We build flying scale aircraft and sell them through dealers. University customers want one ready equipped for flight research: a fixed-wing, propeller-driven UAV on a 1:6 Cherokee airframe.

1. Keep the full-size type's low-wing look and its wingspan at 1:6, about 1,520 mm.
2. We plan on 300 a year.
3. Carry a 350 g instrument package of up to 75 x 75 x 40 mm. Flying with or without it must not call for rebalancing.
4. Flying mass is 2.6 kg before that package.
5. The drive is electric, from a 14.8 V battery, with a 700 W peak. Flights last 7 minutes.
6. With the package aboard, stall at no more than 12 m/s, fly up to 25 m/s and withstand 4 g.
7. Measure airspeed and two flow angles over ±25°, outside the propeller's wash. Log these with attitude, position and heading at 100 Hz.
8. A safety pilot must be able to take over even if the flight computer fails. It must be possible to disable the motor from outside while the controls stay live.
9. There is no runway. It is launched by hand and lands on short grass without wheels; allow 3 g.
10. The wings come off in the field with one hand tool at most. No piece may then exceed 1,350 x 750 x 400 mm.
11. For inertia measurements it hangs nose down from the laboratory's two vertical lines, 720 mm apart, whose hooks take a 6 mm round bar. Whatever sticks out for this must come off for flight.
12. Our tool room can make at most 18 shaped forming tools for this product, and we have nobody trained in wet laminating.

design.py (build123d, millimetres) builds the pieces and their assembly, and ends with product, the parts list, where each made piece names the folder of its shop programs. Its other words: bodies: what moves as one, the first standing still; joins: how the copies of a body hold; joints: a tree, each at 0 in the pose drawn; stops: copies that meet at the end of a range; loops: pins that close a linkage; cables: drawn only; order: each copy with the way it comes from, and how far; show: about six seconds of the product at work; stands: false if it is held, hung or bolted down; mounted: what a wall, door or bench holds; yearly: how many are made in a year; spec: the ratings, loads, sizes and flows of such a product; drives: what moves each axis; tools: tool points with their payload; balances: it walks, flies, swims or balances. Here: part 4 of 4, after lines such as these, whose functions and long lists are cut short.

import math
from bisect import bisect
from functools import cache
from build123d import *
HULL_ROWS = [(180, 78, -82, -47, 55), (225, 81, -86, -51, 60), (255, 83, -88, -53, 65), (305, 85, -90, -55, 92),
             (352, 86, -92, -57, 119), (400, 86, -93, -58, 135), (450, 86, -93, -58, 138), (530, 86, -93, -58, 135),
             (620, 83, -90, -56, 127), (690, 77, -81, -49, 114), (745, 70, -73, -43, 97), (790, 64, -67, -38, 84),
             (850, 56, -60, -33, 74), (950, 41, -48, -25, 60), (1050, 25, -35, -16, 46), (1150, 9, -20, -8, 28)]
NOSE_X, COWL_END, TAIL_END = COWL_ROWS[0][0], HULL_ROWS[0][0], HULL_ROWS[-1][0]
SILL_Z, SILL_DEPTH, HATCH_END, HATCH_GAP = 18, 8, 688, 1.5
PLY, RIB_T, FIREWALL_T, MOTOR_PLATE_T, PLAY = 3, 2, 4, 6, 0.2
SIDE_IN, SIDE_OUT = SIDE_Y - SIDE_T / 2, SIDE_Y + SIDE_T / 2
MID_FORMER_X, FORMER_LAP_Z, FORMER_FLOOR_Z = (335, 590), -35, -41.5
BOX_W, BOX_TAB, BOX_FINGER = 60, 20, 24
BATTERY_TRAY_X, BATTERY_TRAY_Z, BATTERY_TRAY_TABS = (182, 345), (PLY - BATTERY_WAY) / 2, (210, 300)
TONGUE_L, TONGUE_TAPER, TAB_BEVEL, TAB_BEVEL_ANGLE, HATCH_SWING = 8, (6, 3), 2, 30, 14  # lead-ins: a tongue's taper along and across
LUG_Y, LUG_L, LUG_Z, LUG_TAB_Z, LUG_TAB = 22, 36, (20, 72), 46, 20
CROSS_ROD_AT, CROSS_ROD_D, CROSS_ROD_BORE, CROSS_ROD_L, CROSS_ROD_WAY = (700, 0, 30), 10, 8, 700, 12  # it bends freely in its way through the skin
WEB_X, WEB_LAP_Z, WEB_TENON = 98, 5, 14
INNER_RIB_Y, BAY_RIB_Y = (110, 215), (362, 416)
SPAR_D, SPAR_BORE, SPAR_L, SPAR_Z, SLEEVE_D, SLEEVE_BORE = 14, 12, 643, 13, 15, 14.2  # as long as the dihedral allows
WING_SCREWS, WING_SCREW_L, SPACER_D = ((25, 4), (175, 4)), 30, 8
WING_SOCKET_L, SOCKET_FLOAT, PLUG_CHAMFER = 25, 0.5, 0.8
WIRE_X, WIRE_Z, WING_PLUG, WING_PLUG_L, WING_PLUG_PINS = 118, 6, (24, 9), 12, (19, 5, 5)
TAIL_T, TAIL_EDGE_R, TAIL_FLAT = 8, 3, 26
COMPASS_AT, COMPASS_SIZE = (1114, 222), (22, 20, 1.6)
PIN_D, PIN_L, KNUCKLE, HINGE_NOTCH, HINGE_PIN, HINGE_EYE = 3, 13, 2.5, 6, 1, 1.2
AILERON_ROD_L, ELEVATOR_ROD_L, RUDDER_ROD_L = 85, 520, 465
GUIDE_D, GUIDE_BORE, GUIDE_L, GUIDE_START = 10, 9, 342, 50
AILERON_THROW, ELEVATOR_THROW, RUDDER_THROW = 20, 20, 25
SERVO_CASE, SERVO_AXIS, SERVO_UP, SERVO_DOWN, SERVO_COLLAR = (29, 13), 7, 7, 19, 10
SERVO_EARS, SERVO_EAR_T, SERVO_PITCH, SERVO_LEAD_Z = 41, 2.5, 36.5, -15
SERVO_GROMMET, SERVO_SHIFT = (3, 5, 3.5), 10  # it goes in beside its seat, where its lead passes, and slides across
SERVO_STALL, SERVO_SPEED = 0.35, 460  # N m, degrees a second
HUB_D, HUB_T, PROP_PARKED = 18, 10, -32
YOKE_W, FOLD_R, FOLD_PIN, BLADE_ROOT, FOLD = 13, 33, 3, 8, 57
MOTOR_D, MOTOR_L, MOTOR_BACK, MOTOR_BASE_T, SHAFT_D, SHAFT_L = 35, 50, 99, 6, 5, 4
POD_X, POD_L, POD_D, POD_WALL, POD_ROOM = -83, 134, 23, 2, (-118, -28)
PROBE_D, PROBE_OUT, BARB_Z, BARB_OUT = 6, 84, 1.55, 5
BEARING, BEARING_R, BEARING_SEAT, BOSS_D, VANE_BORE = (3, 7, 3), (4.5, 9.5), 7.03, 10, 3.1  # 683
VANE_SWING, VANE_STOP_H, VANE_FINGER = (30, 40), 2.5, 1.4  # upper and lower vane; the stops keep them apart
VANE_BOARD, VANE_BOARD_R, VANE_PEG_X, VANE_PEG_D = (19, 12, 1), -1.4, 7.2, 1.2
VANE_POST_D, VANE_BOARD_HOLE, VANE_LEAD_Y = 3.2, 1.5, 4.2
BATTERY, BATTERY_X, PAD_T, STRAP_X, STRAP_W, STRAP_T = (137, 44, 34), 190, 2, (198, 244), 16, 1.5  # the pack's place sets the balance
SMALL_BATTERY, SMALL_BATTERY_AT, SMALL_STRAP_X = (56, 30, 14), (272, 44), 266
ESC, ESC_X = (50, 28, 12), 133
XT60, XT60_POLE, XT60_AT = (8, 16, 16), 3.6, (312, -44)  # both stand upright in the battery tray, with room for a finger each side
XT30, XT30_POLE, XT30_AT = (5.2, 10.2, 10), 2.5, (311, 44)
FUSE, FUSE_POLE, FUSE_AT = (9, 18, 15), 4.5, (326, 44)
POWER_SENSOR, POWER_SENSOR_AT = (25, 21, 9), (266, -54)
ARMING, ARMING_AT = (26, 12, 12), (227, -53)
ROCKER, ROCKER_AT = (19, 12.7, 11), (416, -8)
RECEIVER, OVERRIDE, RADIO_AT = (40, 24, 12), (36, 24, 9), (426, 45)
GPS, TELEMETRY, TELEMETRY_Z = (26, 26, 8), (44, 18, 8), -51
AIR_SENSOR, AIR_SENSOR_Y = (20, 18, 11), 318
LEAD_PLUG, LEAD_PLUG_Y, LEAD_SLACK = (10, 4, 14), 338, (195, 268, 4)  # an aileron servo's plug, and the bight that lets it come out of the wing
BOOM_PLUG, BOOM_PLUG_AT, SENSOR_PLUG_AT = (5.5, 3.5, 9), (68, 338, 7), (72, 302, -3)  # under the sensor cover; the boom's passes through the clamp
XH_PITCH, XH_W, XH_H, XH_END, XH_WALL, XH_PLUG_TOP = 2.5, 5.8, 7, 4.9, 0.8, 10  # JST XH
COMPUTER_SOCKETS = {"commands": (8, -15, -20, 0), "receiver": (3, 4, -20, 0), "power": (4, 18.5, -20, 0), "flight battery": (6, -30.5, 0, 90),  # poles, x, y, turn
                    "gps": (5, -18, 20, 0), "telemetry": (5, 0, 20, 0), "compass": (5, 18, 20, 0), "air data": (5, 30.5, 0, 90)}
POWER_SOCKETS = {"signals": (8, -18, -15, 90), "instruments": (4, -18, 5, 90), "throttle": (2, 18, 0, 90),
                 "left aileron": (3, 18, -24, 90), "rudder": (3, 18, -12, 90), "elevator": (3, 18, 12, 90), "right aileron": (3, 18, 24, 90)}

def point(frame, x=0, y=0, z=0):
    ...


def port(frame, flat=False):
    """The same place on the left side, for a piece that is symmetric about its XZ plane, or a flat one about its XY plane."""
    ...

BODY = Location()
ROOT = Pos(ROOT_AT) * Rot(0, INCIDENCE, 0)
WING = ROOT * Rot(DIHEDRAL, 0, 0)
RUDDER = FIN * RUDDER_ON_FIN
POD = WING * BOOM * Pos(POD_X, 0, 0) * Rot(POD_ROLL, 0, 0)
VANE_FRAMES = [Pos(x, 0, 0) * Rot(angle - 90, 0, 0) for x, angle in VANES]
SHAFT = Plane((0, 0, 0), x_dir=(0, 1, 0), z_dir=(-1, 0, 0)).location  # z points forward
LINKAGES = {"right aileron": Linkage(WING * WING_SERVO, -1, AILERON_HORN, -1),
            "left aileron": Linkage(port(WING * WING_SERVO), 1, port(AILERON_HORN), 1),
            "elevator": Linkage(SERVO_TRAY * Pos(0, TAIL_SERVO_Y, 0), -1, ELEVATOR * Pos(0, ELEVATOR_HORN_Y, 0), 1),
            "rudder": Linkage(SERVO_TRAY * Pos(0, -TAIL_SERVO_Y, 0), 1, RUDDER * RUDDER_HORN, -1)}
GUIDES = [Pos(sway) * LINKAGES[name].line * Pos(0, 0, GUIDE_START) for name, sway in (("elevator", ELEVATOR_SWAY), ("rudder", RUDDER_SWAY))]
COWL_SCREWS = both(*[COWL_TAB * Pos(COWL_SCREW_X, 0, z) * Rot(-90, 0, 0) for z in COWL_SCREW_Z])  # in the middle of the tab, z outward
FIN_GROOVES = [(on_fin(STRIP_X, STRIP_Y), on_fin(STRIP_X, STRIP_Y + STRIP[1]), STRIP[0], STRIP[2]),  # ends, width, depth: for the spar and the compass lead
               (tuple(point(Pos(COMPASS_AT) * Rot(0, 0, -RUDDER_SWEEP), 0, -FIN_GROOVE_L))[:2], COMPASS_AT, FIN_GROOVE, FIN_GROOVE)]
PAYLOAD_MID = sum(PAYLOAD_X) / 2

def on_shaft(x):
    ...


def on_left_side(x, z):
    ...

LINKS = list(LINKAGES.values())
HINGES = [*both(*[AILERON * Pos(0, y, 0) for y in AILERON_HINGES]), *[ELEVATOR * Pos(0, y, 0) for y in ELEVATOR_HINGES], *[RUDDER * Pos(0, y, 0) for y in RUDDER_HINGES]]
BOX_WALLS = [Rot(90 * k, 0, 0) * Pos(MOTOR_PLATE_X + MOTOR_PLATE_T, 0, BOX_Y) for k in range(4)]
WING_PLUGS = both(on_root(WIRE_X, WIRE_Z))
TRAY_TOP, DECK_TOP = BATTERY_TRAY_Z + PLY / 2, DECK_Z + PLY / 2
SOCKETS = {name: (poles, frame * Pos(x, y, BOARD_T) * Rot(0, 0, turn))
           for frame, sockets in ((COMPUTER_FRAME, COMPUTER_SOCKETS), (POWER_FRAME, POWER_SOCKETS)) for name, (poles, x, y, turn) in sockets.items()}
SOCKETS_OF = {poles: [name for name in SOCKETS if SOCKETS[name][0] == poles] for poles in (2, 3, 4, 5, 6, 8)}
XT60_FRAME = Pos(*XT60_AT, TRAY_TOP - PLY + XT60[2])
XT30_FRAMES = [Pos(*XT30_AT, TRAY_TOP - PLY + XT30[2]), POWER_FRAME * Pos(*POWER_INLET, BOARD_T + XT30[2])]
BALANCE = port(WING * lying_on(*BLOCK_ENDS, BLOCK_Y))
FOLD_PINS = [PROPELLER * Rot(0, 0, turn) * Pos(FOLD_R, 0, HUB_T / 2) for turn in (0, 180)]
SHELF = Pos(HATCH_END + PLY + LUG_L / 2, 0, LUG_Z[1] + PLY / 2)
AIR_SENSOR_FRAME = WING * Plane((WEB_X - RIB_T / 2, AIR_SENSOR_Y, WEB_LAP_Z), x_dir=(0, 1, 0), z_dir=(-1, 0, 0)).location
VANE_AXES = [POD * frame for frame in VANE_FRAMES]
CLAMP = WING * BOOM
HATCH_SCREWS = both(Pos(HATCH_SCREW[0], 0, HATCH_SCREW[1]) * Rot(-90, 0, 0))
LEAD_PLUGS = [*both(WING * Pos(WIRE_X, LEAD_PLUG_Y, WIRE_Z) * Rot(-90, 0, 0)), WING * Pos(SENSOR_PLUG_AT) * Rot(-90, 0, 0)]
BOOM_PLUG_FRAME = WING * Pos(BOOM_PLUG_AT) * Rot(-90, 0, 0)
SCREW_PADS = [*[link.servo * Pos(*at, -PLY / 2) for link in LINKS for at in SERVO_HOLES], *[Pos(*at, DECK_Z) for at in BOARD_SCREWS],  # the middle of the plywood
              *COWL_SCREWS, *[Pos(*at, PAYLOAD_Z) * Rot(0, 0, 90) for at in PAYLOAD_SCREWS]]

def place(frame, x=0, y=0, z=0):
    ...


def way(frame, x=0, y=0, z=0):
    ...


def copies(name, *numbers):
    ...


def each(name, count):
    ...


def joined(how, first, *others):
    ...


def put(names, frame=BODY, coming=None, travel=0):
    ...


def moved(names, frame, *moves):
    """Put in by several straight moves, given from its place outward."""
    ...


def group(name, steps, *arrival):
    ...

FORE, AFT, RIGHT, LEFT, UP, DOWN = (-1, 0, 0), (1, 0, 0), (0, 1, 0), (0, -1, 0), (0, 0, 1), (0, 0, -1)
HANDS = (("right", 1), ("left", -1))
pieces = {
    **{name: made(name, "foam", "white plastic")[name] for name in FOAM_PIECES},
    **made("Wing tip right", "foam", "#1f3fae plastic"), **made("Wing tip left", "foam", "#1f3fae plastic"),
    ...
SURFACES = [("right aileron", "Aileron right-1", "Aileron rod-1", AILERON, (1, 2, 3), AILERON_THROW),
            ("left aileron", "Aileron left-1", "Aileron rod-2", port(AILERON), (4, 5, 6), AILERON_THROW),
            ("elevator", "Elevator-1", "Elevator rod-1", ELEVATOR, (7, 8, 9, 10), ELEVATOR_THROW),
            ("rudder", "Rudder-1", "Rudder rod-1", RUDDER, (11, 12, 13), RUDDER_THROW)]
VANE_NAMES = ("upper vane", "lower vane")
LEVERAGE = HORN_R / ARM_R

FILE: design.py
bodies = {"airframe": [], "propeller": ["Motor bell-1", "Prop adapter-1", *each("Adapter screw", 4), "Propeller-1", "Prop washer-1", "Spinner nut-1"]}
joints = [{"name": "propeller", "type": "hinge", "on": "airframe", "moves": "propeller", "at": place(on_shaft(MOTOR_BACK - MOTOR_L / 2)), "axis": way(SHAFT, *UP)}]
drives = [{"joint": "propeller", "by": ["Motor stator-1", "Motor bell-1"], "rated": 0.4, "peak": 0.48, "speed": 66000}]
loops, stops, joins = [], [], []
BLADE_DOWN = 90 - PROP_PARKED

for k, pin in enumerate(FOLD_PINS, 1):  # the range is that of a blade under the cowl, whose tip then lies above the keel
    bodies[f"blade {k}"] = [f"Propeller blade-{k}"]
    joints += [{"name": f"blade {k}", "type": "hinge", "on": "propeller", "moves": f"blade {k}", "at": place(pin), "axis": way(pin, *RIGHT),
                "range": [0, FOLD], "after": {"propeller": BLADE_DOWN - 180 * (k - 1)}, "holds_by": "load"}]
    stops += [{"joint": f"blade {k}", "at": 0, "between": [f"Propeller blade-{k}", "Propeller-1"]}]

for k, (name, foam, rod, line, hinges, throw) in enumerate(SURFACES, 1):
    link = LINKAGES[name]
    bodies[name] = [foam, f"Horn-{k}", f"Horn plate-{k}", f"Link ball-{k}", f"Link screw-{k}", f"Link nut-{k}", *copies("Hinge tongue", *hinges)]
    bodies[f"{name} servo"] = [f"Servo output-{k}", f"Servo arm-{k}", f"Arm screw-{k}"]
    bodies[f"{name} rod"] = [rod, f"Link socket-{k}", f"Rod stopper-{k}", f"Set screw-{k}", f"Stopper clip-{k}"]
    joints += [{"name": name, "type": "hinge", "on": "airframe", "moves": name, "at": place(HINGES[hinges[1] - 1]), "axis": way(line, *RIGHT), "range": [-throw, throw]},
               {"name": f"{name} servo", "type": "hinge", "on": "airframe", "moves": f"{name} servo", "at": place(link.servo, z=SERVO_UP), "axis": way(link.servo, *UP)},
               {"name": f"{name} rod", "type": "ball", "on": f"{name} servo", "moves": f"{name} rod", "at": place(link.stopper), "axis": way(link.stopper, *UP)}]
    loops += [{"type": "ball", "between": [f"{name} rod", name], "at": place(link.ball), "axis": way(link.ball, *UP)}]
    drives += [{"joint": name, "by": [f"Servo case-{k}", f"Servo output-{k}"], "rated": round(SERVO_STALL * LEVERAGE / 2, 2),
                "peak": round(SERVO_STALL * LEVERAGE, 2), "speed": round(SERVO_SPEED / LEVERAGE)}]
    joins += joined("glue", foam, f"Horn-{k}", *copies("Hinge tongue", *hinges)) + joined("snap", f"Horn plate-{k}", f"Horn-{k}")
    joins += joined("snap", f"Stopper clip-{k}", f"Rod stopper-{k}")
    joins += joined("press", f"Servo arm-{k}", f"Servo output-{k}")  # pushed on a spline of 25 teeth and held by its screw

bodies["elevator"] += ["Tail tube-2", "Trailing strip-1"]
joins += joined("glue", "Elevator-1", "Tail tube-2", "Trailing strip-1")
for name in ("Elevator rod", "Rudder rod"):
    bodies[name.lower()] += [f"{name} tube-1"]
    joins += joined("glue", f"{name}-1", f"{name} tube-1")

for k, (name, axis, swing) in enumerate(zip(VANE_NAMES, VANE_AXES, VANE_SWING), 1):
    rings = (2 * k - 1, 2 * k)
    bodies[name] = [f"Vane-{k}", f"Vane shaft-{k}", f"Vane weight-{k}", f"Vane magnet-{k}", *copies("Bearing inner ring", *rings)]
    joints += [{"name": name, "type": "hinge", "on": "airframe", "moves": name, "at": place(axis, z=BEARING_R[1]), "axis": way(axis, *UP),
                "range": [-swing, swing], "holds_by": "load"}]
    stops += [{"joint": name, "at": end, "between": [f"Vane-{k}", "Pod body-1"]} for end in (-swing, swing)]
    joins += joined("glue", f"Vane-{k}", f"Vane shaft-{k}", f"Vane weight-{k}") + joined("glue", f"Vane shaft-{k}", f"Vane magnet-{k}")
    joins += joined("glue", "Pod body-1", f"Vane board-{k}", *copies("Bearing outer ring", *rings))

FORMERS = ["Front former-1", "Rear former-1", "Cabin former-1"]
joins += joined("glue", "Fuselage right-1", "Fuselage left-1", *each("Rod guide", 2))
joins += joined("glue", "Firewall-1", "Battery tray-1", *each("Box wall", 4), *each("Cowl tab", 2)) + joined("glue", "Motor plate-1", *each("Box wall", 4))
joins += joined("glue", "Cabin former-1", *each("Rod lug", 2)) + joined("glue", "Antenna shelf-1", *each("Rod lug", 2))
joins += joined("glue", "Cross rod-1", *each("Rod lug", 2))  # hot glue, which is peeled off when the rod comes out for flight
joins += joined("glue", "Cross rod-1", *each("Rod plug", 2))  # for good
joins += joined("glue", "Keel-1", *FORMERS[:2], "Fuselage right-1", "Fuselage left-1")
joins += joined("glue", "Stabiliser-1", "Tail tube-1", *copies("Hinge fork", 7, 8, 9, 10)) + joined("glue", "Fin-1", "Carbon strip-1", *copies("Hinge fork", 11, 12, 13))
joins += joined("glue", "Hatch frame-1", "Hatch right-1", "Hatch left-1", *each("Hatch tab", 2))
joins += joined("glue", "Hatch right-1", "Hatch left-1") + joined("glue", "Glazing-1", "Hatch right-1", "Hatch left-1")
joins += joined("glue", "Battery tray-1", "Battery pad-1", "Small pad-1", "Battery socket-1", "Supply socket-1", "Fuse holder-1")
joins += joined("glue", "Frame side-2", "Arming socket-1") + joined("snap", "Frame side-2", "Avionics switch-1")
joins += joined("glue", "Boom saddle-1", "Outer rib-2") + joined("clamp", "Boom-1", "Boom saddle-1", "Boom cap-1") + joined("glue", "Pod body-1", "Boom-1", "Pitot probe-1")
joins += joined("glue", "Flap right-1", "Wing walk-1") + joined("glue", "Balance block-1", "Upper skin left-1", "Balance slug-1")
joins += joined("snap", "Instrument tray-1", *each("Damper", 4)) + joined("snap", "Flight computer-1", *each("Damper", 4)) + joined("glue", "Flight computer-1", "Barometer foam-1")
joins += joined("glue", "Small pad-1", "Avionics battery-1") + joined("glue", "Battery pad-1", "Flight battery-1") + joined("tie", "Flight battery-1", *each("Battery strap", 2))
joins += joined("tie", "Avionics battery-1", "Small strap-1") + joined("tie", "Payload shelf-1", *each("Payload strap", 2))
joins += joined("glue", "Instrument tray-1", "Receiver-1", "Override switch-1") + joined("glue", "Box wall-3", "Speed controller-1") + joined("glue", "Frame side-2", "Power sensor-1")
joins += joined("glue", "Antenna shelf-1", "Satellite receiver-1") + joined("glue", "Rear former-1", "Telemetry radio-1") + joined("glue", "Fin-1", "Magnetometer-1")
joins += joined("glue", "Spar web-1", "Pressure sensor-1") + joined("glue", "Lower skin right-1", "Sensor cover-1")
joins += joined("press", "Motor plate-1", *each("Mount nut", 4))
for k in (1, 2):
    joins += joined("press", f"Root rib-{k}", *copies("Wing blind nut", 2 * k - 1, 2 * k)) + joined("press", f"Hatch tab-{k}", f"Hatch nut-{k}")
PADDED = {"Servo plate-1": (1, 2), "Servo plate-2": (3, 4), "Servo tray-1": range(5, 9), "Instrument tray-1": range(9, 13),
          "Cowl tab-1": (13, 14), "Cowl tab-2": (15, 16), "Frame side-1": (17, 18), "Frame side-2": (19, 20)}
for name, numbers in PADDED.items():
    joins += joined("glue", name, *copies("Screw pad", *numbers))
SOCKET_COPIES = {name: f"{poles} pole-{k}" for poles, names in SOCKETS_OF.items() for k, name in enumerate(names, 1)}
joins += joined("press", "Arming plug-1", "Arming socket-1") + joined("solder", "Supply socket-2", "Power board-1")
for name, copy in SOCKET_COPIES.items():
    joins += joined("solder", f"Socket {copy}", "Flight computer-1" if name in COMPUTER_SOCKETS else "Power board-1") + joined("press", f"Plug {copy}", f"Socket {copy}")
for k, (hand, _) in enumerate(HANDS, 1):
    ribs = [f"Inner rib-{k}", f"Middle rib-{k}", *copies("Outer rib", 3 * k - 2, 3 * k - 1, 3 * k)]
    caps = copies("Spar cap", 2 * k - 1, 2 * k)
    joins += joined("glue", f"Frame side-{k}", "Firewall-1", *FORMERS, "Battery tray-1", "Instrument tray-1", "Servo tray-1", "Centre sleeve-1",
                    *copies("Wing spacer", 3 * k - 2, 3 * k - 1, 3 * k)) + joined("snap", f"Frame side-{k}", f"Wing socket-{k}")
    joins += joined("glue", f"Fuselage {hand}-1", f"Frame side-{k}", "Firewall-1", *FORMERS, "Tail former-1", "Fin former-1", "Stabiliser-1", "Fin-1")
    joins += joined("glue", f"Spar web-{k}", f"Root rib-{k}", *ribs, *caps) + joined("glue", f"Servo plate-{k}", *ribs[2:4])
    joins += joined("glue", f"Root rib-{k}", f"Wing sleeve-{k}", f"Wing plug-{k}", f"Incidence pin-{k}") + joined("glue", f"Wing skid-{k}", ribs[3], f"Lower skin {hand}-1")
    joins += joined("glue", f"Wing sleeve-{k}", f"Spar stop-{k}", *ribs[:2]) + joined("glue", f"Upper skin {hand}-1", f"Lower skin {hand}-1")
    for skin, cap in zip((f"Upper skin {hand}-1", f"Lower skin {hand}-1"), caps):
        joins += joined("glue", skin, f"Root rib-{k}", cap, *ribs, f"Wing tip {hand}-1", f"Flap {hand}-1", *copies("Hinge fork", 3 * k - 2, 3 * k - 1, 3 * k))


def padded(name, *arrival):
    """A piece of plywood with its screw pads glued on first."""
    numbers = PADDED[name]
    return group(f"{name} with pads", [put(name), put(copies("Screw pad", *numbers), SCREW_PADS[numbers[0] - 1], DOWN, 8)], *arrival)


def servo_steps(k):
    """A servo, then its arm with the rod stopper clipped in."""
    link = LINKS[k - 1]
    arm = [put(f"Servo arm-{k}"), put(f"Rod stopper-{k}", link.stopper, UP, 8), put(f"Stopper clip-{k}", link.stopper, FORE, 8)]
    inboard = (RIGHT, LEFT, LEFT, RIGHT)[k - 1]
    return [moved([f"Servo case-{k}", f"Servo output-{k}"], link.servo, (inboard, SERVO_SHIFT), (UP, 40)), put(copies("Servo screw", 2 * k - 1, 2 * k), link.servo, UP, 15),
            *group(f"arm {k}", arm, link.servo, UP, 15), put(f"Arm screw-{k}", link.servo, UP, 10)]


def surface_steps(k, rod_length):
    """The pushrod and its link from behind, then the surface on its hinge points; the set screw is drawn up last, with the surface level."""
    name, foam, rod, line, hinges, _ = SURFACES[k - 1]
    link = LINKAGES[name]
    steps = [put(foam), *[put("Tail tube-2", line, DOWN, 10), put("Trailing strip-1", line, AFT, 10)] * (name == "elevator"),
             put(f"Horn-{k}", link.horn, UP, 25), put(f"Horn plate-{k}", link.horn, DOWN, 12),
             *[put([f"Hinge fork-{n}", f"Hinge tongue-{n}"], line, FORE, 20) for n in hinges]]
    arrival, stiffener = (link.link, AFT, rod_length + 150), f"{name.capitalize()} rod tube"
    pushrod_steps = group(f"{name} pushrod", [put(rod), put(f"{stiffener}-1", link.link, FORE, rod_length)], *arrival) if stiffener in pieces else [put(rod, *arrival)]
    return [*pushrod_steps, put([f"Link socket-{k}", f"Link ball-{k}"], link.link, AFT, 15), {"group": name, "steps": steps},
            {"put": ["@" + name], "path": [[(KNUCKLE + PIN_L + 1) * v for v in way(line, *AFT)], [80 * v for v in way(link.link, *AFT)]]},
            put(f"Link screw-{k}", link.ball, UP, 12), put(f"Link nut-{k}", link.ball, DOWN, 4), put(f"Set screw-{k}", link.stopper, UP, 8)]


def pod_steps():
    steps = [put("Pod body-1")]
    for k, axis in enumerate(VANE_AXES, 1):
        steps += [put([f"Bearing inner ring-{n}", f"Bearing outer ring-{n}"], axis, coming, 25) for n, coming in ((2 * k - 1, DOWN), (2 * k, UP))]
        steps += [put(f"Vane shaft-{k}", axis, DOWN, 40), put(f"Vane magnet-{k}", axis, DOWN, 20), put(f"Vane board-{k}", axis, DOWN, 20),
                  put(f"Vane-{k}", axis, UP, 20), put(f"Vane weight-{k}", axis, FORE, 10)]
    return steps + [put("Pitot probe-1", POD, LEFT, 15), put("Boom-1", POD, AFT, 25), put("Pod cover-1", POD, LEFT, 20), put(each("Pod screw", 4), POD, LEFT, 15)]


def wing_steps(k):
    hand, side = HANDS[k - 1]
    frame, out, inward = (WING, port(WING))[k - 1], (0, side, 0), (0, -side, 0)
    bay = [put(f"Outer rib-{3 * k - 1}"), *padded(f"Servo plate-{k}", frame, inward, 10),
           *[put("Boom saddle-1", frame, inward, 10)] * (side > 0), put(f"Outer rib-{3 * k - 2}", frame, inward, 10)]
    root = [put(f"Root rib-{k}"), put([*copies("Wing blind nut", 2 * k - 1, 2 * k), f"Wing plug-{k}", f"Incidence pin-{k}"], BODY, out, 30)]
    ribs = [put(f"Spar web-{k}"), put([f"Inner rib-{k}", f"Middle rib-{k}", f"Outer rib-{3 * k}"], frame, UP, 45), *group(f"{hand} bay", bay, frame, UP, 45),
            put(f"Spar cap-{2 * k - 1}", frame, UP, 10), put(f"Spar cap-{2 * k}", frame, DOWN, 10),
            *group(f"{hand} root", root, BODY, inward, 20), put(f"Wing sleeve-{k}", BODY, inward, 250), put(f"Spar stop-{k}", BODY, out, 6)]
    steps = [put(f"Lower skin {hand}-1"), *group(f"{hand} ribs", ribs, frame, UP, 50), put([f"Servo lead socket-{k}", f"Servo lead plug-{k}"], frame, UP, 30)]
    if side > 0:
        steps += [put("Boom cap-1", CLAMP, UP, 30)]
    steps += [put(f"Upper skin {hand}-1", frame, UP, 50), put(f"Wing tip {hand}-1", frame, out, 20), put(f"Flap {hand}-1", frame, AFT, 15), put(f"Wing skid-{k}", frame, DOWN, 25)]
    if side > 0:
        steps += [*group("air data boom", pod_steps(), CLAMP, FORE, 80), put(each("Clamp screw", 4), CLAMP, UP, 35), put("Wing walk-1", frame, UP, 10),
                  moved("Pressure sensor-1", frame, (FORE, 15), (DOWN, 40)), put(["Boom socket-1", "Boom plug-1"], frame, DOWN, 40),
                  moved(["Servo lead socket-3", "Servo lead plug-3"], frame, (RIGHT, 12), (DOWN, 30)), put("Sensor cover-1", frame, DOWN, 10)]
    else:
        steps += group("counterweight", [put("Balance block-1"), put("Balance slug-1", BALANCE, DOWN, 12)], frame, UP, 10)
    return [*group(f"{hand} wing", steps + servo_steps(k) + surface_steps(k, AILERON_ROD_L), BODY, out, SPAR_L / 2),
            put(copies("Wing screw", 2 * k - 1, 2 * k), BODY, inward, WING_SCREW_L + 2)]


def board_steps(name, sockets, other):
    return [put(name), put([*[f"Socket {SOCKET_COPIES[socket]}" for socket in sockets], other], BODY, UP, 10)]


order = [
    put("Frame side-2"), put([*copies("Screw pad", *PADDED["Frame side-2"]), "Power sensor-1"], BODY, RIGHT, 10),
    put("Battery tray-1", BODY, RIGHT, 20), *padded("Instrument tray-1", BODY, RIGHT, 20), *padded("Servo tray-1", BODY, RIGHT, 20),
    *padded("Frame side-1", BODY, RIGHT, 20),
    put(FORMERS[:2], BODY, DOWN, 110), put("Keel-1", BODY, DOWN, 25), put("Cabin former-1", BODY, AFT, 15), put("Firewall-1", BODY, FORE, 70),
    *padded("Cowl tab-1", BODY, RIGHT, 15), *padded("Cowl tab-2", BODY, LEFT, 15),
    *group("motor box", [put("Motor plate-1"), put(each("Mount nut", 4), BODY, AFT, 10), *[put(f"Box wall-{k}", at, UP, 15) for k, at in enumerate(BOX_WALLS, 1)]], BODY, FORE, 70),
    put(each("Rod lug", 2), BODY, AFT, 15), put("Antenna shelf-1", BODY, UP, 10), put("Satellite receiver-1", BODY, UP, 10),
    put("Centre sleeve-1", BODY, RIGHT, 190), put(["Wing socket-1", *copies("Wing spacer", 1, 2, 3)], BODY, RIGHT, 15),
    put(["Wing socket-2", *copies("Wing spacer", 4, 5, 6), "Arming socket-1", "Avionics switch-1"], BODY, LEFT, 25),
    put("Fuselage left-1", BODY, LEFT, 120), put(["Tail former-1", "Fin former-1"], BODY, RIGHT, 80),
    put("Fuselage right-1", BODY, RIGHT, 120), *[put(f"Rod guide-{k}", at, UP, GUIDE_L + 130) for k, at in enumerate(GUIDES, 1)],
    *group("stabiliser", [put("Stabiliser-1"), put("Tail tube-1", BODY, DOWN, 10)], BODY, AFT, 110),
    *group("fin", [put("Fin-1"), put("Carbon strip-1", BODY, LEFT, 10)], RUDDER, (0, 1, 0), 120), put("Magnetometer-1", BODY, RIGHT, 10),
    *servo_steps(3), *servo_steps(4), *surface_steps(4, RUDDER_ROD_L), *surface_steps(3, ELEVATOR_ROD_L),
    put([*each("Board spacer", 4), *each("Damper", 4)], BODY, UP, 70),
    *group("flight computer", board_steps("Flight computer-1", COMPUTER_SOCKETS, "Barometer foam-1"), BODY, UP, 70),
    *group("power board", board_steps("Power board-1", POWER_SOCKETS, "Supply socket-2"), BODY, UP, 70),
    put(each("Board screw", 4), BODY, UP, 70), put(["Receiver-1", "Small pad-1", "Battery socket-1", "Supply socket-1", "Fuse holder-1"], BODY, UP, 70),
    moved("Override switch-1", BODY, (UP, 1), (RIGHT, 6), (UP, 70)), moved("Telemetry radio-1", BODY, (UP, 20), (FORE, 62), (UP, 80)),
    put([*[f"Plug {copy}" for copy in SOCKET_COPIES.values()], "Supply plug-2"], BODY, UP, 70),
    put("Payload shelf-1", BODY, UP, 20), put(each("Shelf screw", 4), BODY, UP, 15),
    *group("motor", [put(["Motor stator-1", "Motor bell-1"]), put("Cross mount-1", BODY, AFT, 10), put(each("Motor screw", 4), BODY, AFT, 10),
                     put("Prop adapter-1", BODY, FORE, 10), put(each("Adapter screw", 4), BODY, FORE, 10)], BODY, FORE, 15),
    put(each("Mount screw", 4), BODY, FORE, 70), put("Speed controller-1", BODY, DOWN, 70), put("Cowl-1", BODY, FORE, 170),
    put(copies("Cowl screw", 1, 2), COWL_SCREWS[0], UP, 15), put(copies("Cowl screw", 3, 4), COWL_SCREWS[2], UP, 15),
    put("Spar tube-1", BODY, RIGHT, SPAR_L), *wing_steps(1), *wing_steps(2),
    *[moved(name, BODY, (UP, 3), (AFT, 64), (UP, 70)) for name in ("Battery pad-1", "Flight battery-1")],
    put("Avionics battery-1", BODY, UP, 70), {"put": [*each("Battery strap", 2), "Small strap-1", *each("Payload strap", 2)], "in_place": "threaded"},
    put(["Battery plug-1", "Supply plug-1"], BODY, UP, 15),
    *[put(names, BODY, FORE, 45) for names in (["Propeller-1", *each("Propeller blade", 2)], "Prop washer-1", "Spinner nut-1")],
    *group("cross rod", [put("Cross rod-1"), put("Rod plug-1", BODY, RIGHT, 25), put("Rod plug-2", BODY, LEFT, 25)], BODY, RIGHT, CROSS_ROD_L),
    {"group": "hatch", "steps": [put("Hatch frame-1"), *[step for k, at in enumerate(HATCH_SCREWS, 1) for step in
                                                         group(f"hatch tab {k}", [put(f"Hatch tab-{k}"), put(f"Hatch nut-{k}", at, DOWN, 8)], BODY, DOWN, 10)],
                                 put("Hatch left-1", BODY, LEFT, 90), put("Glazing-1", BODY, RIGHT, 170), put("Hatch right-1", BODY, RIGHT, 90)]},
    {**put("@hatch", BODY, (1, 0, 2), 150), "turn": {"at": place(BODY, COWL_END, 0, HULL_ROWS[0][4]), "axis": way(BODY, *LEFT), "angle": HATCH_SWING}},
    put("Hatch screw-1", BODY, RIGHT, 25), put("Hatch screw-2", BODY, LEFT, 25), put("Arming plug-1", BODY, LEFT, 30),
]


def lead(d, colour, *corners):
    """A lead on the airframe, straight between its corners and bent round each at 3.3 diameters."""
    corners = [Vector(corner) for corner in corners]
    runs = [(b - a).normalized() for a, b in zip(corners, corners[1:])]
    through = [(corners[0], runs[0])]
    for corner, before, after in zip(corners[1:], runs, runs[1:]):
        half, radius = math.radians(before.get_angle(after)) / 2, 3.3 * d
        through += [(corner - before * radius * math.tan(half), before), (corner + after * radius * math.tan(half), after)]
    through.append((corners[-1], runs[-1]))
    return {"d": d, "finish": colour, "through": [["airframe", place(BODY, *spot), way(BODY, *run)] for spot, run in through]}


def ribbon(beside, *corners, d=1.2, cores=3):
    """Minus, plus and signals, side by side."""
    step = Vector(beside).normalized() * (d + 0.05)
    colours = ("brown", "red", "orange", "yellow", "green")[:cores]
    return [lead(d, f"{colour} plastic", *[Vector(corner) + step * (k - (cores - 1) / 2) for corner in corners]) for k, colour in enumerate(colours)]


def out_of(socket, z, pole=0):
    """From a plug on a board up to height z."""
    top = point(SOCKETS[socket][1], pole, 0, XH_PLUG_TOP)
    return [top, (top.X, top.Y, z)]


def into(socket, z, pole=0):
    return out_of(socket, z, pole)[::-1]


def out_of_box(size, side, x, z):
    """From the pins on top of the receiver (1) or the override switch (-1) up to height z."""
    return [(RADIO_AT[0] + x, side * RADIO_AT[1], height) for height in (DECK_TOP + size[2], z)]


def to_wing_socket(k, x, z):
    back = point(WING_PLUGS[k], x, 0, -WING_SOCKET_L)
    y = math.copysign(48, back.Y)
    return [(back.X, y, z), (back.X, y, back.Z), back]


def to_servo(name):
    return [point(LINKAGES[name].servo, x, 0, SERVO_LEAD_Z) for x in (-SERVO_AXIS - 14, -SERVO_AXIS - SERVO_GROMMET[0])]


def in_wing(frame, *spots):
    return [point(frame, *spot) for spot in spots]


def aileron_leads(k):
    """From the wing's plug round a bight to the servo's plug, and on to the servo."""
    (hand, side), frame, plug = HANDS[k], (WING, port(WING))[k], LEAD_PLUGS[k]
    way_out = in_wing(frame, *[(x, side * y, z) for x, y, z in ((WIRE_X + 2, 60, WIRE_Z), (WIRE_X + 2, INNER_RIB_Y[1] + 8, WIRE_Z), LEAD_SLACK)])
    return [*ribbon(UP, point(WING_PLUGS[k], 4, 0, WING_PLUG_L), *way_out, *in_wing(plug, (0, 0, -LEAD_PLUG[2] - 10), (0, 0, -LEAD_PLUG[2]))),
            *ribbon(UP, *in_wing(plug, (0, 0, 6), (0, 0, 30)), *to_servo(f"{hand} aileron"))]


def pressure_tube(side):
    z, clear = side * BARB_Z, -7.3
    return lead(3, "clear silicone", *in_wing(POD, (POD_ROOM[0] + BARB_OUT, 0, z), (-108, 0, z), (-99, clear, z), (-52, clear, z), (-34, 0, z)),
                point(CLAMP, 80, 0, z), point(WING, 80, 356, WEB_LAP_Z + 3 * side),
                *in_wing(AIR_SENSOR_FRAME, *[(x, -3 * side, AIR_SENSOR[2] - 2.5) for x in (20, 6 + BARB_OUT)]))


def vane_lead(k):
    side = (-1, 1)[k]
    end = point(VANE_FRAMES[k], VANE_BOARD[0] / 2, VANE_LEAD_Y, VANE_BOARD_R - VANE_BOARD[2] / 2)
    return ribbon(UP, *in_wing(POD, end, (-46, end.Y, end.Z), (-32, 2.4 * side, 0)), point(CLAMP, 72 + 2.4 * side, 2.4 * side, 0),
                  *in_wing(BOOM_PLUG_FRAME, *[(1.3 * side, 0, BOOM_PLUG[2] + z) for z in (10, 0)]), d=0.4)


def terminal(frame, y, z, to):
    """From a pole of an upright connector to the height to."""
    pole = point(frame, 0, y, z)
    return [pole, (pole.X, pole.Y, to)]


def from_small_battery(colour, y):
    over = TRAY_TOP + 26.5
    top = terminal(XT30_FRAMES[0], y, XT30[2], over)
    x = SMALL_BATTERY_AT[0] + SMALL_BATTERY[0] / 2 - 4
    return lead(2, colour, *[(x, top[0].Y, z) for z in (TRAY_TOP + PAD_T + SMALL_BATTERY[2], over)], *top[::-1])


def from_battery(colour, y, pole):
    low, over = TRAY_TOP + 18.5, TRAY_TOP + 46.5
    return lead(4, colour, (BATTERY_BACK, y, low), (342, y, low), (342, y - 10, over), *terminal(XT60_FRAME, pole, XT60[2], over)[::-1])


ESC_Z, ESC_BACK, ARMING_Y, BATTERY_BACK = -BOX_W / 2 - ESC[2] / 2 - 1, ESC_X + ESC[0] / 2, 7.5 - SIDE_OUT, BATTERY_X + BATTERY[0] / 2
SENSOR_FRONT, SENSOR_BACK = (POWER_SENSOR_AT[0] + side * POWER_SENSOR[0] / 2 for side in (-1, 1))
PLUS_Z, MINUS_Z, FUSE_FRAME = ARMING_AT[1], ARMING_AT[1] - 7, Pos(*FUSE_AT, BATTERY_TRAY_Z - FUSE[2] / 2)
ROCKER_PINS = [[point(on_left_side(*ROCKER_AT), x, 0, z) for z in (-ROCKER[2] - 6, -40)] for x in (-3.5, 3.5)]

# Supply rails
#   14.8 V, 45 A: flight battery, XT60 connector, power sensor, arming plug with its 50 A fuse link, 60 A speed controller, three leads to the motor; 12 AWG.
#                 At full throttle the 11 x 6 propeller takes 36 A at 14.8 V, and 43 A from a full pack.
#                 Pulling the arming plug stops the motor and leaves the servos alive. The controller brakes electrically and reads the rotor by its back EMF.
#   7.4 V, 5 A: avionics battery, XT30 connector, 7.5 A fuse, rocker switch, XT30 inlet of the power board. Both packs come out, and are charged by their balance leads.
#   5 V, 5 A: step-down converter on the power board, for the four servos (1.2 A each at stall).
#   5 V, 2 A: a second step-down converter, for the flight computer, satellite receiver, telemetry radio, magnetometer, power and pressure sensors and both vane boards.
#   4.7 V, 0.1 A: receiver and override switch, through a diode from each converter, so that either keeps them alive.
#   3.3 V, 0.1 A: regulator on the flight computer, for its chips.
#   Each round grey or orange lead is a sheathed cable that holds a supply, its return and the signals; the throttle's holds only a signal and its return.
# Signals
#   Receiver and flight computer each feed the override switch, which the pilot works on a channel of its own. Its five outputs pass through the power
#   board to the speed controller and to the servos, each with its own driver and potentiometer. Without a signal the receiver shuts the throttle.
#   The wing connectors carry the aileron leads and, on the right, the pressure sensor and the vanes, which go to the flight computer's air data input.
#   Sensor and vanes share one pole for 5 V and one for its return.
#   The flight computer also reads the flight battery's voltage and current, the avionics battery's voltage, and the 5 V that the air data scale with.
cables = [
    from_battery("red silicone", -11, -XT60_POLE), from_battery("black silicone", -4, XT60_POLE),
    lead(4, "red silicone", *terminal(XT60_FRAME, -XT60_POLE, -XT60[2], PLUS_Z - 5), (288, ARMING_Y, PLUS_Z), (SENSOR_BACK, ARMING_Y, PLUS_Z)),
    lead(4, "black silicone", *terminal(XT60_FRAME, XT60_POLE, -XT60[2], MINUS_Z - 4), (288, ARMING_Y, MINUS_Z), (SENSOR_BACK, ARMING_Y, MINUS_Z)),
    lead(4, "red silicone", (SENSOR_FRONT, ARMING_Y, PLUS_Z), (ARMING_AT[0] + ARMING[0] / 2, ARMING_Y, PLUS_Z)),
    lead(4, "red silicone", (ARMING_AT[0] - ARMING[0] / 2, ARMING_Y, ARMING_AT[1]), (202, ARMING_Y, ARMING_AT[1]), (186, -24, -52), (167, -8, ESC_Z), (ESC_BACK, -8, ESC_Z)),
    lead(4, "black silicone", (SENSOR_FRONT, ARMING_Y, MINUS_Z), (246, ARMING_Y, MINUS_Z), (234, -42, -56), (192, -8, -52), (166, 0, ESC_Z), (ESC_BACK, 0, ESC_Z)),
    *[lead(3, f"{colour} silicone", (ESC_X - ESC[0] / 2, y, ESC_Z), (MOTOR_BACK - 3, y, ESC_Z), (MOTOR_BACK - 3, y, -math.sqrt((MOTOR_D / 2) ** 2 - y * y)))
      for colour, y in (("red", -4), ("yellow", 0), ("black", 4))],
    lead(2, "orange plastic", (ESC_BACK, 9, ESC_Z), (166, 9, ESC_Z), (190, 14, -50), (300, 26, -62), (376, 26, -62), (376, 26, 7), (490, 30, 7), *into("throttle", 7)),
    lead(2, "grey plastic", (POWER_SENSOR_AT[0], POWER_SENSOR[2] - SIDE_IN, -49), (POWER_SENSOR_AT[0], -26, -49), (300, -26, -62), (366, -20, -62), (366, -20, 0), *into("flight battery", 0)),
    from_small_battery("red silicone", XT30_POLE), from_small_battery("black silicone", -XT30_POLE),
    lead(2, "red silicone", *terminal(XT30_FRAMES[0], XT30_POLE, -XT30[2], -56), *terminal(FUSE_FRAME, -FUSE_POLE, 0, -56)[::-1]),
    lead(2, "red silicone", *terminal(FUSE_FRAME, FUSE_POLE, 0, -60), (350, 44, -60), (350, 30, -8), (380, -34, -8), *ROCKER_PINS[0][::-1]),
    lead(2, "red silicone", *ROCKER_PINS[1], *terminal(XT30_FRAMES[1], -XT30_POLE, XT30[2], 1)[::-1]),
    lead(2, "black silicone", *terminal(XT30_FRAMES[0], -XT30_POLE, -XT30[2], -64), (356, 38, -64), (356, 34, 1), *terminal(XT30_FRAMES[1], XT30_POLE, XT30[2], 1)[::-1]),
    *ribbon(AFT, *out_of("instruments", -9), *into("power", -9)),
    lead(3, "grey plastic", *out_of("commands", -4), *out_of_box(OVERRIDE, -1, 3, -4)[::-1]),
    lead(3, "orange plastic", *out_of_box(RECEIVER, 1, -15, -3), *out_of_box(OVERRIDE, -1, 9, -3)[::-1]),
    lead(2, "orange plastic", *out_of_box(RECEIVER, 1, 14, -8), *into("receiver", -8)),
    lead(3, "grey plastic", *out_of_box(OVERRIDE, -1, 15, -7), *into("signals", -7)),
    *[core for name, side in (("elevator", 1), ("rudder", -1)) for core in ribbon(LEFT, *out_of(name, -8), (560, side * 20, -8), *to_servo(name))],
    *[core for k, (hand, _) in enumerate(HANDS) for core in ribbon(AFT, *out_of(f"{hand} aileron", -10), *to_wing_socket(k, 6, -10))],
    lead(2.5, "grey plastic", *out_of("air data", -1), *to_wing_socket(0, -6, -1)),
    *ribbon(RIGHT, *out_of("gps", 12), (540, 6, 12), (600, 6, -26), (745, 4, -26), (745, 4, LUG_Z[1] + 7), point(SHELF, GPS[0] / 2, 4, 7 - PLY / 2), cores=5),
    *ribbon(RIGHT, *out_of("telemetry", 10), (540, -6, 10), *[(MID_FORMER_X[1] + 6, -10, z) for z in (-20, TELEMETRY_Z + TELEMETRY[1] / 2)], cores=5),
    *ribbon((-2, 0, 1), *out_of("compass", 4), (540, 0, 4), (600, 0, -22), (780, 0, -14), (995, -7, -14), (1046, -7, 24),
            *[(x, -2.6, z) for x, z in FIN_GROOVES[1][:2]], (COMPASS_AT[0], TAIL_T / 2, COMPASS_AT[1]), d=0.5, cores=5),
    *aileron_leads(0), *aileron_leads(1),
    *ribbon(UP, point(WING_PLUGS[0], -4, 0, WING_PLUG_L), *in_wing(WING, (114, 60, WIRE_Z), (114, 274, WIRE_Z)), *in_wing(LEAD_PLUGS[2], (0, -2, -28), (0, 0, -LEAD_PLUG[2]))),
    *ribbon(UP, *in_wing(LEAD_PLUGS[2], (0, 0, 6), (0, 0, AIR_SENSOR_Y - SENSOR_PLUG_AT[1])), point(AIR_SENSOR_FRAME, 0, 3, AIR_SENSOR[2])),
    *ribbon(UP, point(ROOT, 110, WING_PLUG_L, WIRE_Z), *in_wing(WING, (110, 60, 5), (110, 262, 5), (BOOM_PLUG_AT[0], 262, 5)), point(BOOM_PLUG_FRAME, 0, 0, -BOOM_PLUG[2]), d=0.6, cores=4),
    *vane_lead(0), *vane_lead(1), pressure_tube(1), pressure_tube(-1),
]

product = {
    "name": "Fixed-wing research UAV on a 1:6 Cherokee airframe",
    "yearly": 300,
    "pieces": pieces, "bodies": bodies, "joins": joins, "joints": joints, "stops": stops, "loops": loops, "drives": drives, "cables": cables, "order": order,
    "tools": [{"on": "Payload shelf-1", "at": place(BODY, PAYLOAD_MID, 0, SILL_Z), "payload_kg": 0.35}],
    "balances": True, "stands": False, "mounted": ["Cross rod-1"],
    "spec": {"grams": 2600, "volts": 14.8, "watts": 700},
    "show": [{"move": {"propeller": 720, "right aileron": AILERON_THROW, "left aileron": -AILERON_THROW, "upper vane": 12, "lower vane": -12}, "seconds": 1, "steady": True},
             {"move": {"propeller": 1440, "right aileron": -AILERON_THROW, "left aileron": AILERON_THROW, "upper vane": -12, "lower vane": 12}, "seconds": 1, "steady": True},
             {"move": {"propeller": 2160, "right aileron": 0, "left aileron": 0, "elevator": -ELEVATOR_THROW, "upper vane": 20, "lower vane": 20}, "seconds": 1, "steady": True},
             {"move": {"propeller": 2880, "elevator": ELEVATOR_THROW, "upper vane": -20, "lower vane": -20}, "seconds": 1, "steady": True},
             {"move": {"propeller": 3600, "elevator": 0, "rudder": RUDDER_THROW, "upper vane": 15, "lower vane": -15}, "seconds": 1, "steady": True},
             {"move": {"propeller": 4320, "rudder": -RUDDER_THROW, "upper vane": -15, "lower vane": 15}, "seconds": 1, "steady": True},
             {"move": {"propeller": 4500 + BLADE_DOWN, "rudder": 0, "upper vane": 0, "lower vane": 0}, "seconds": 0.5, "steady": True},
             {"move": {"blade 1": FOLD, "blade 2": FOLD}, "seconds": 0.5}],
}
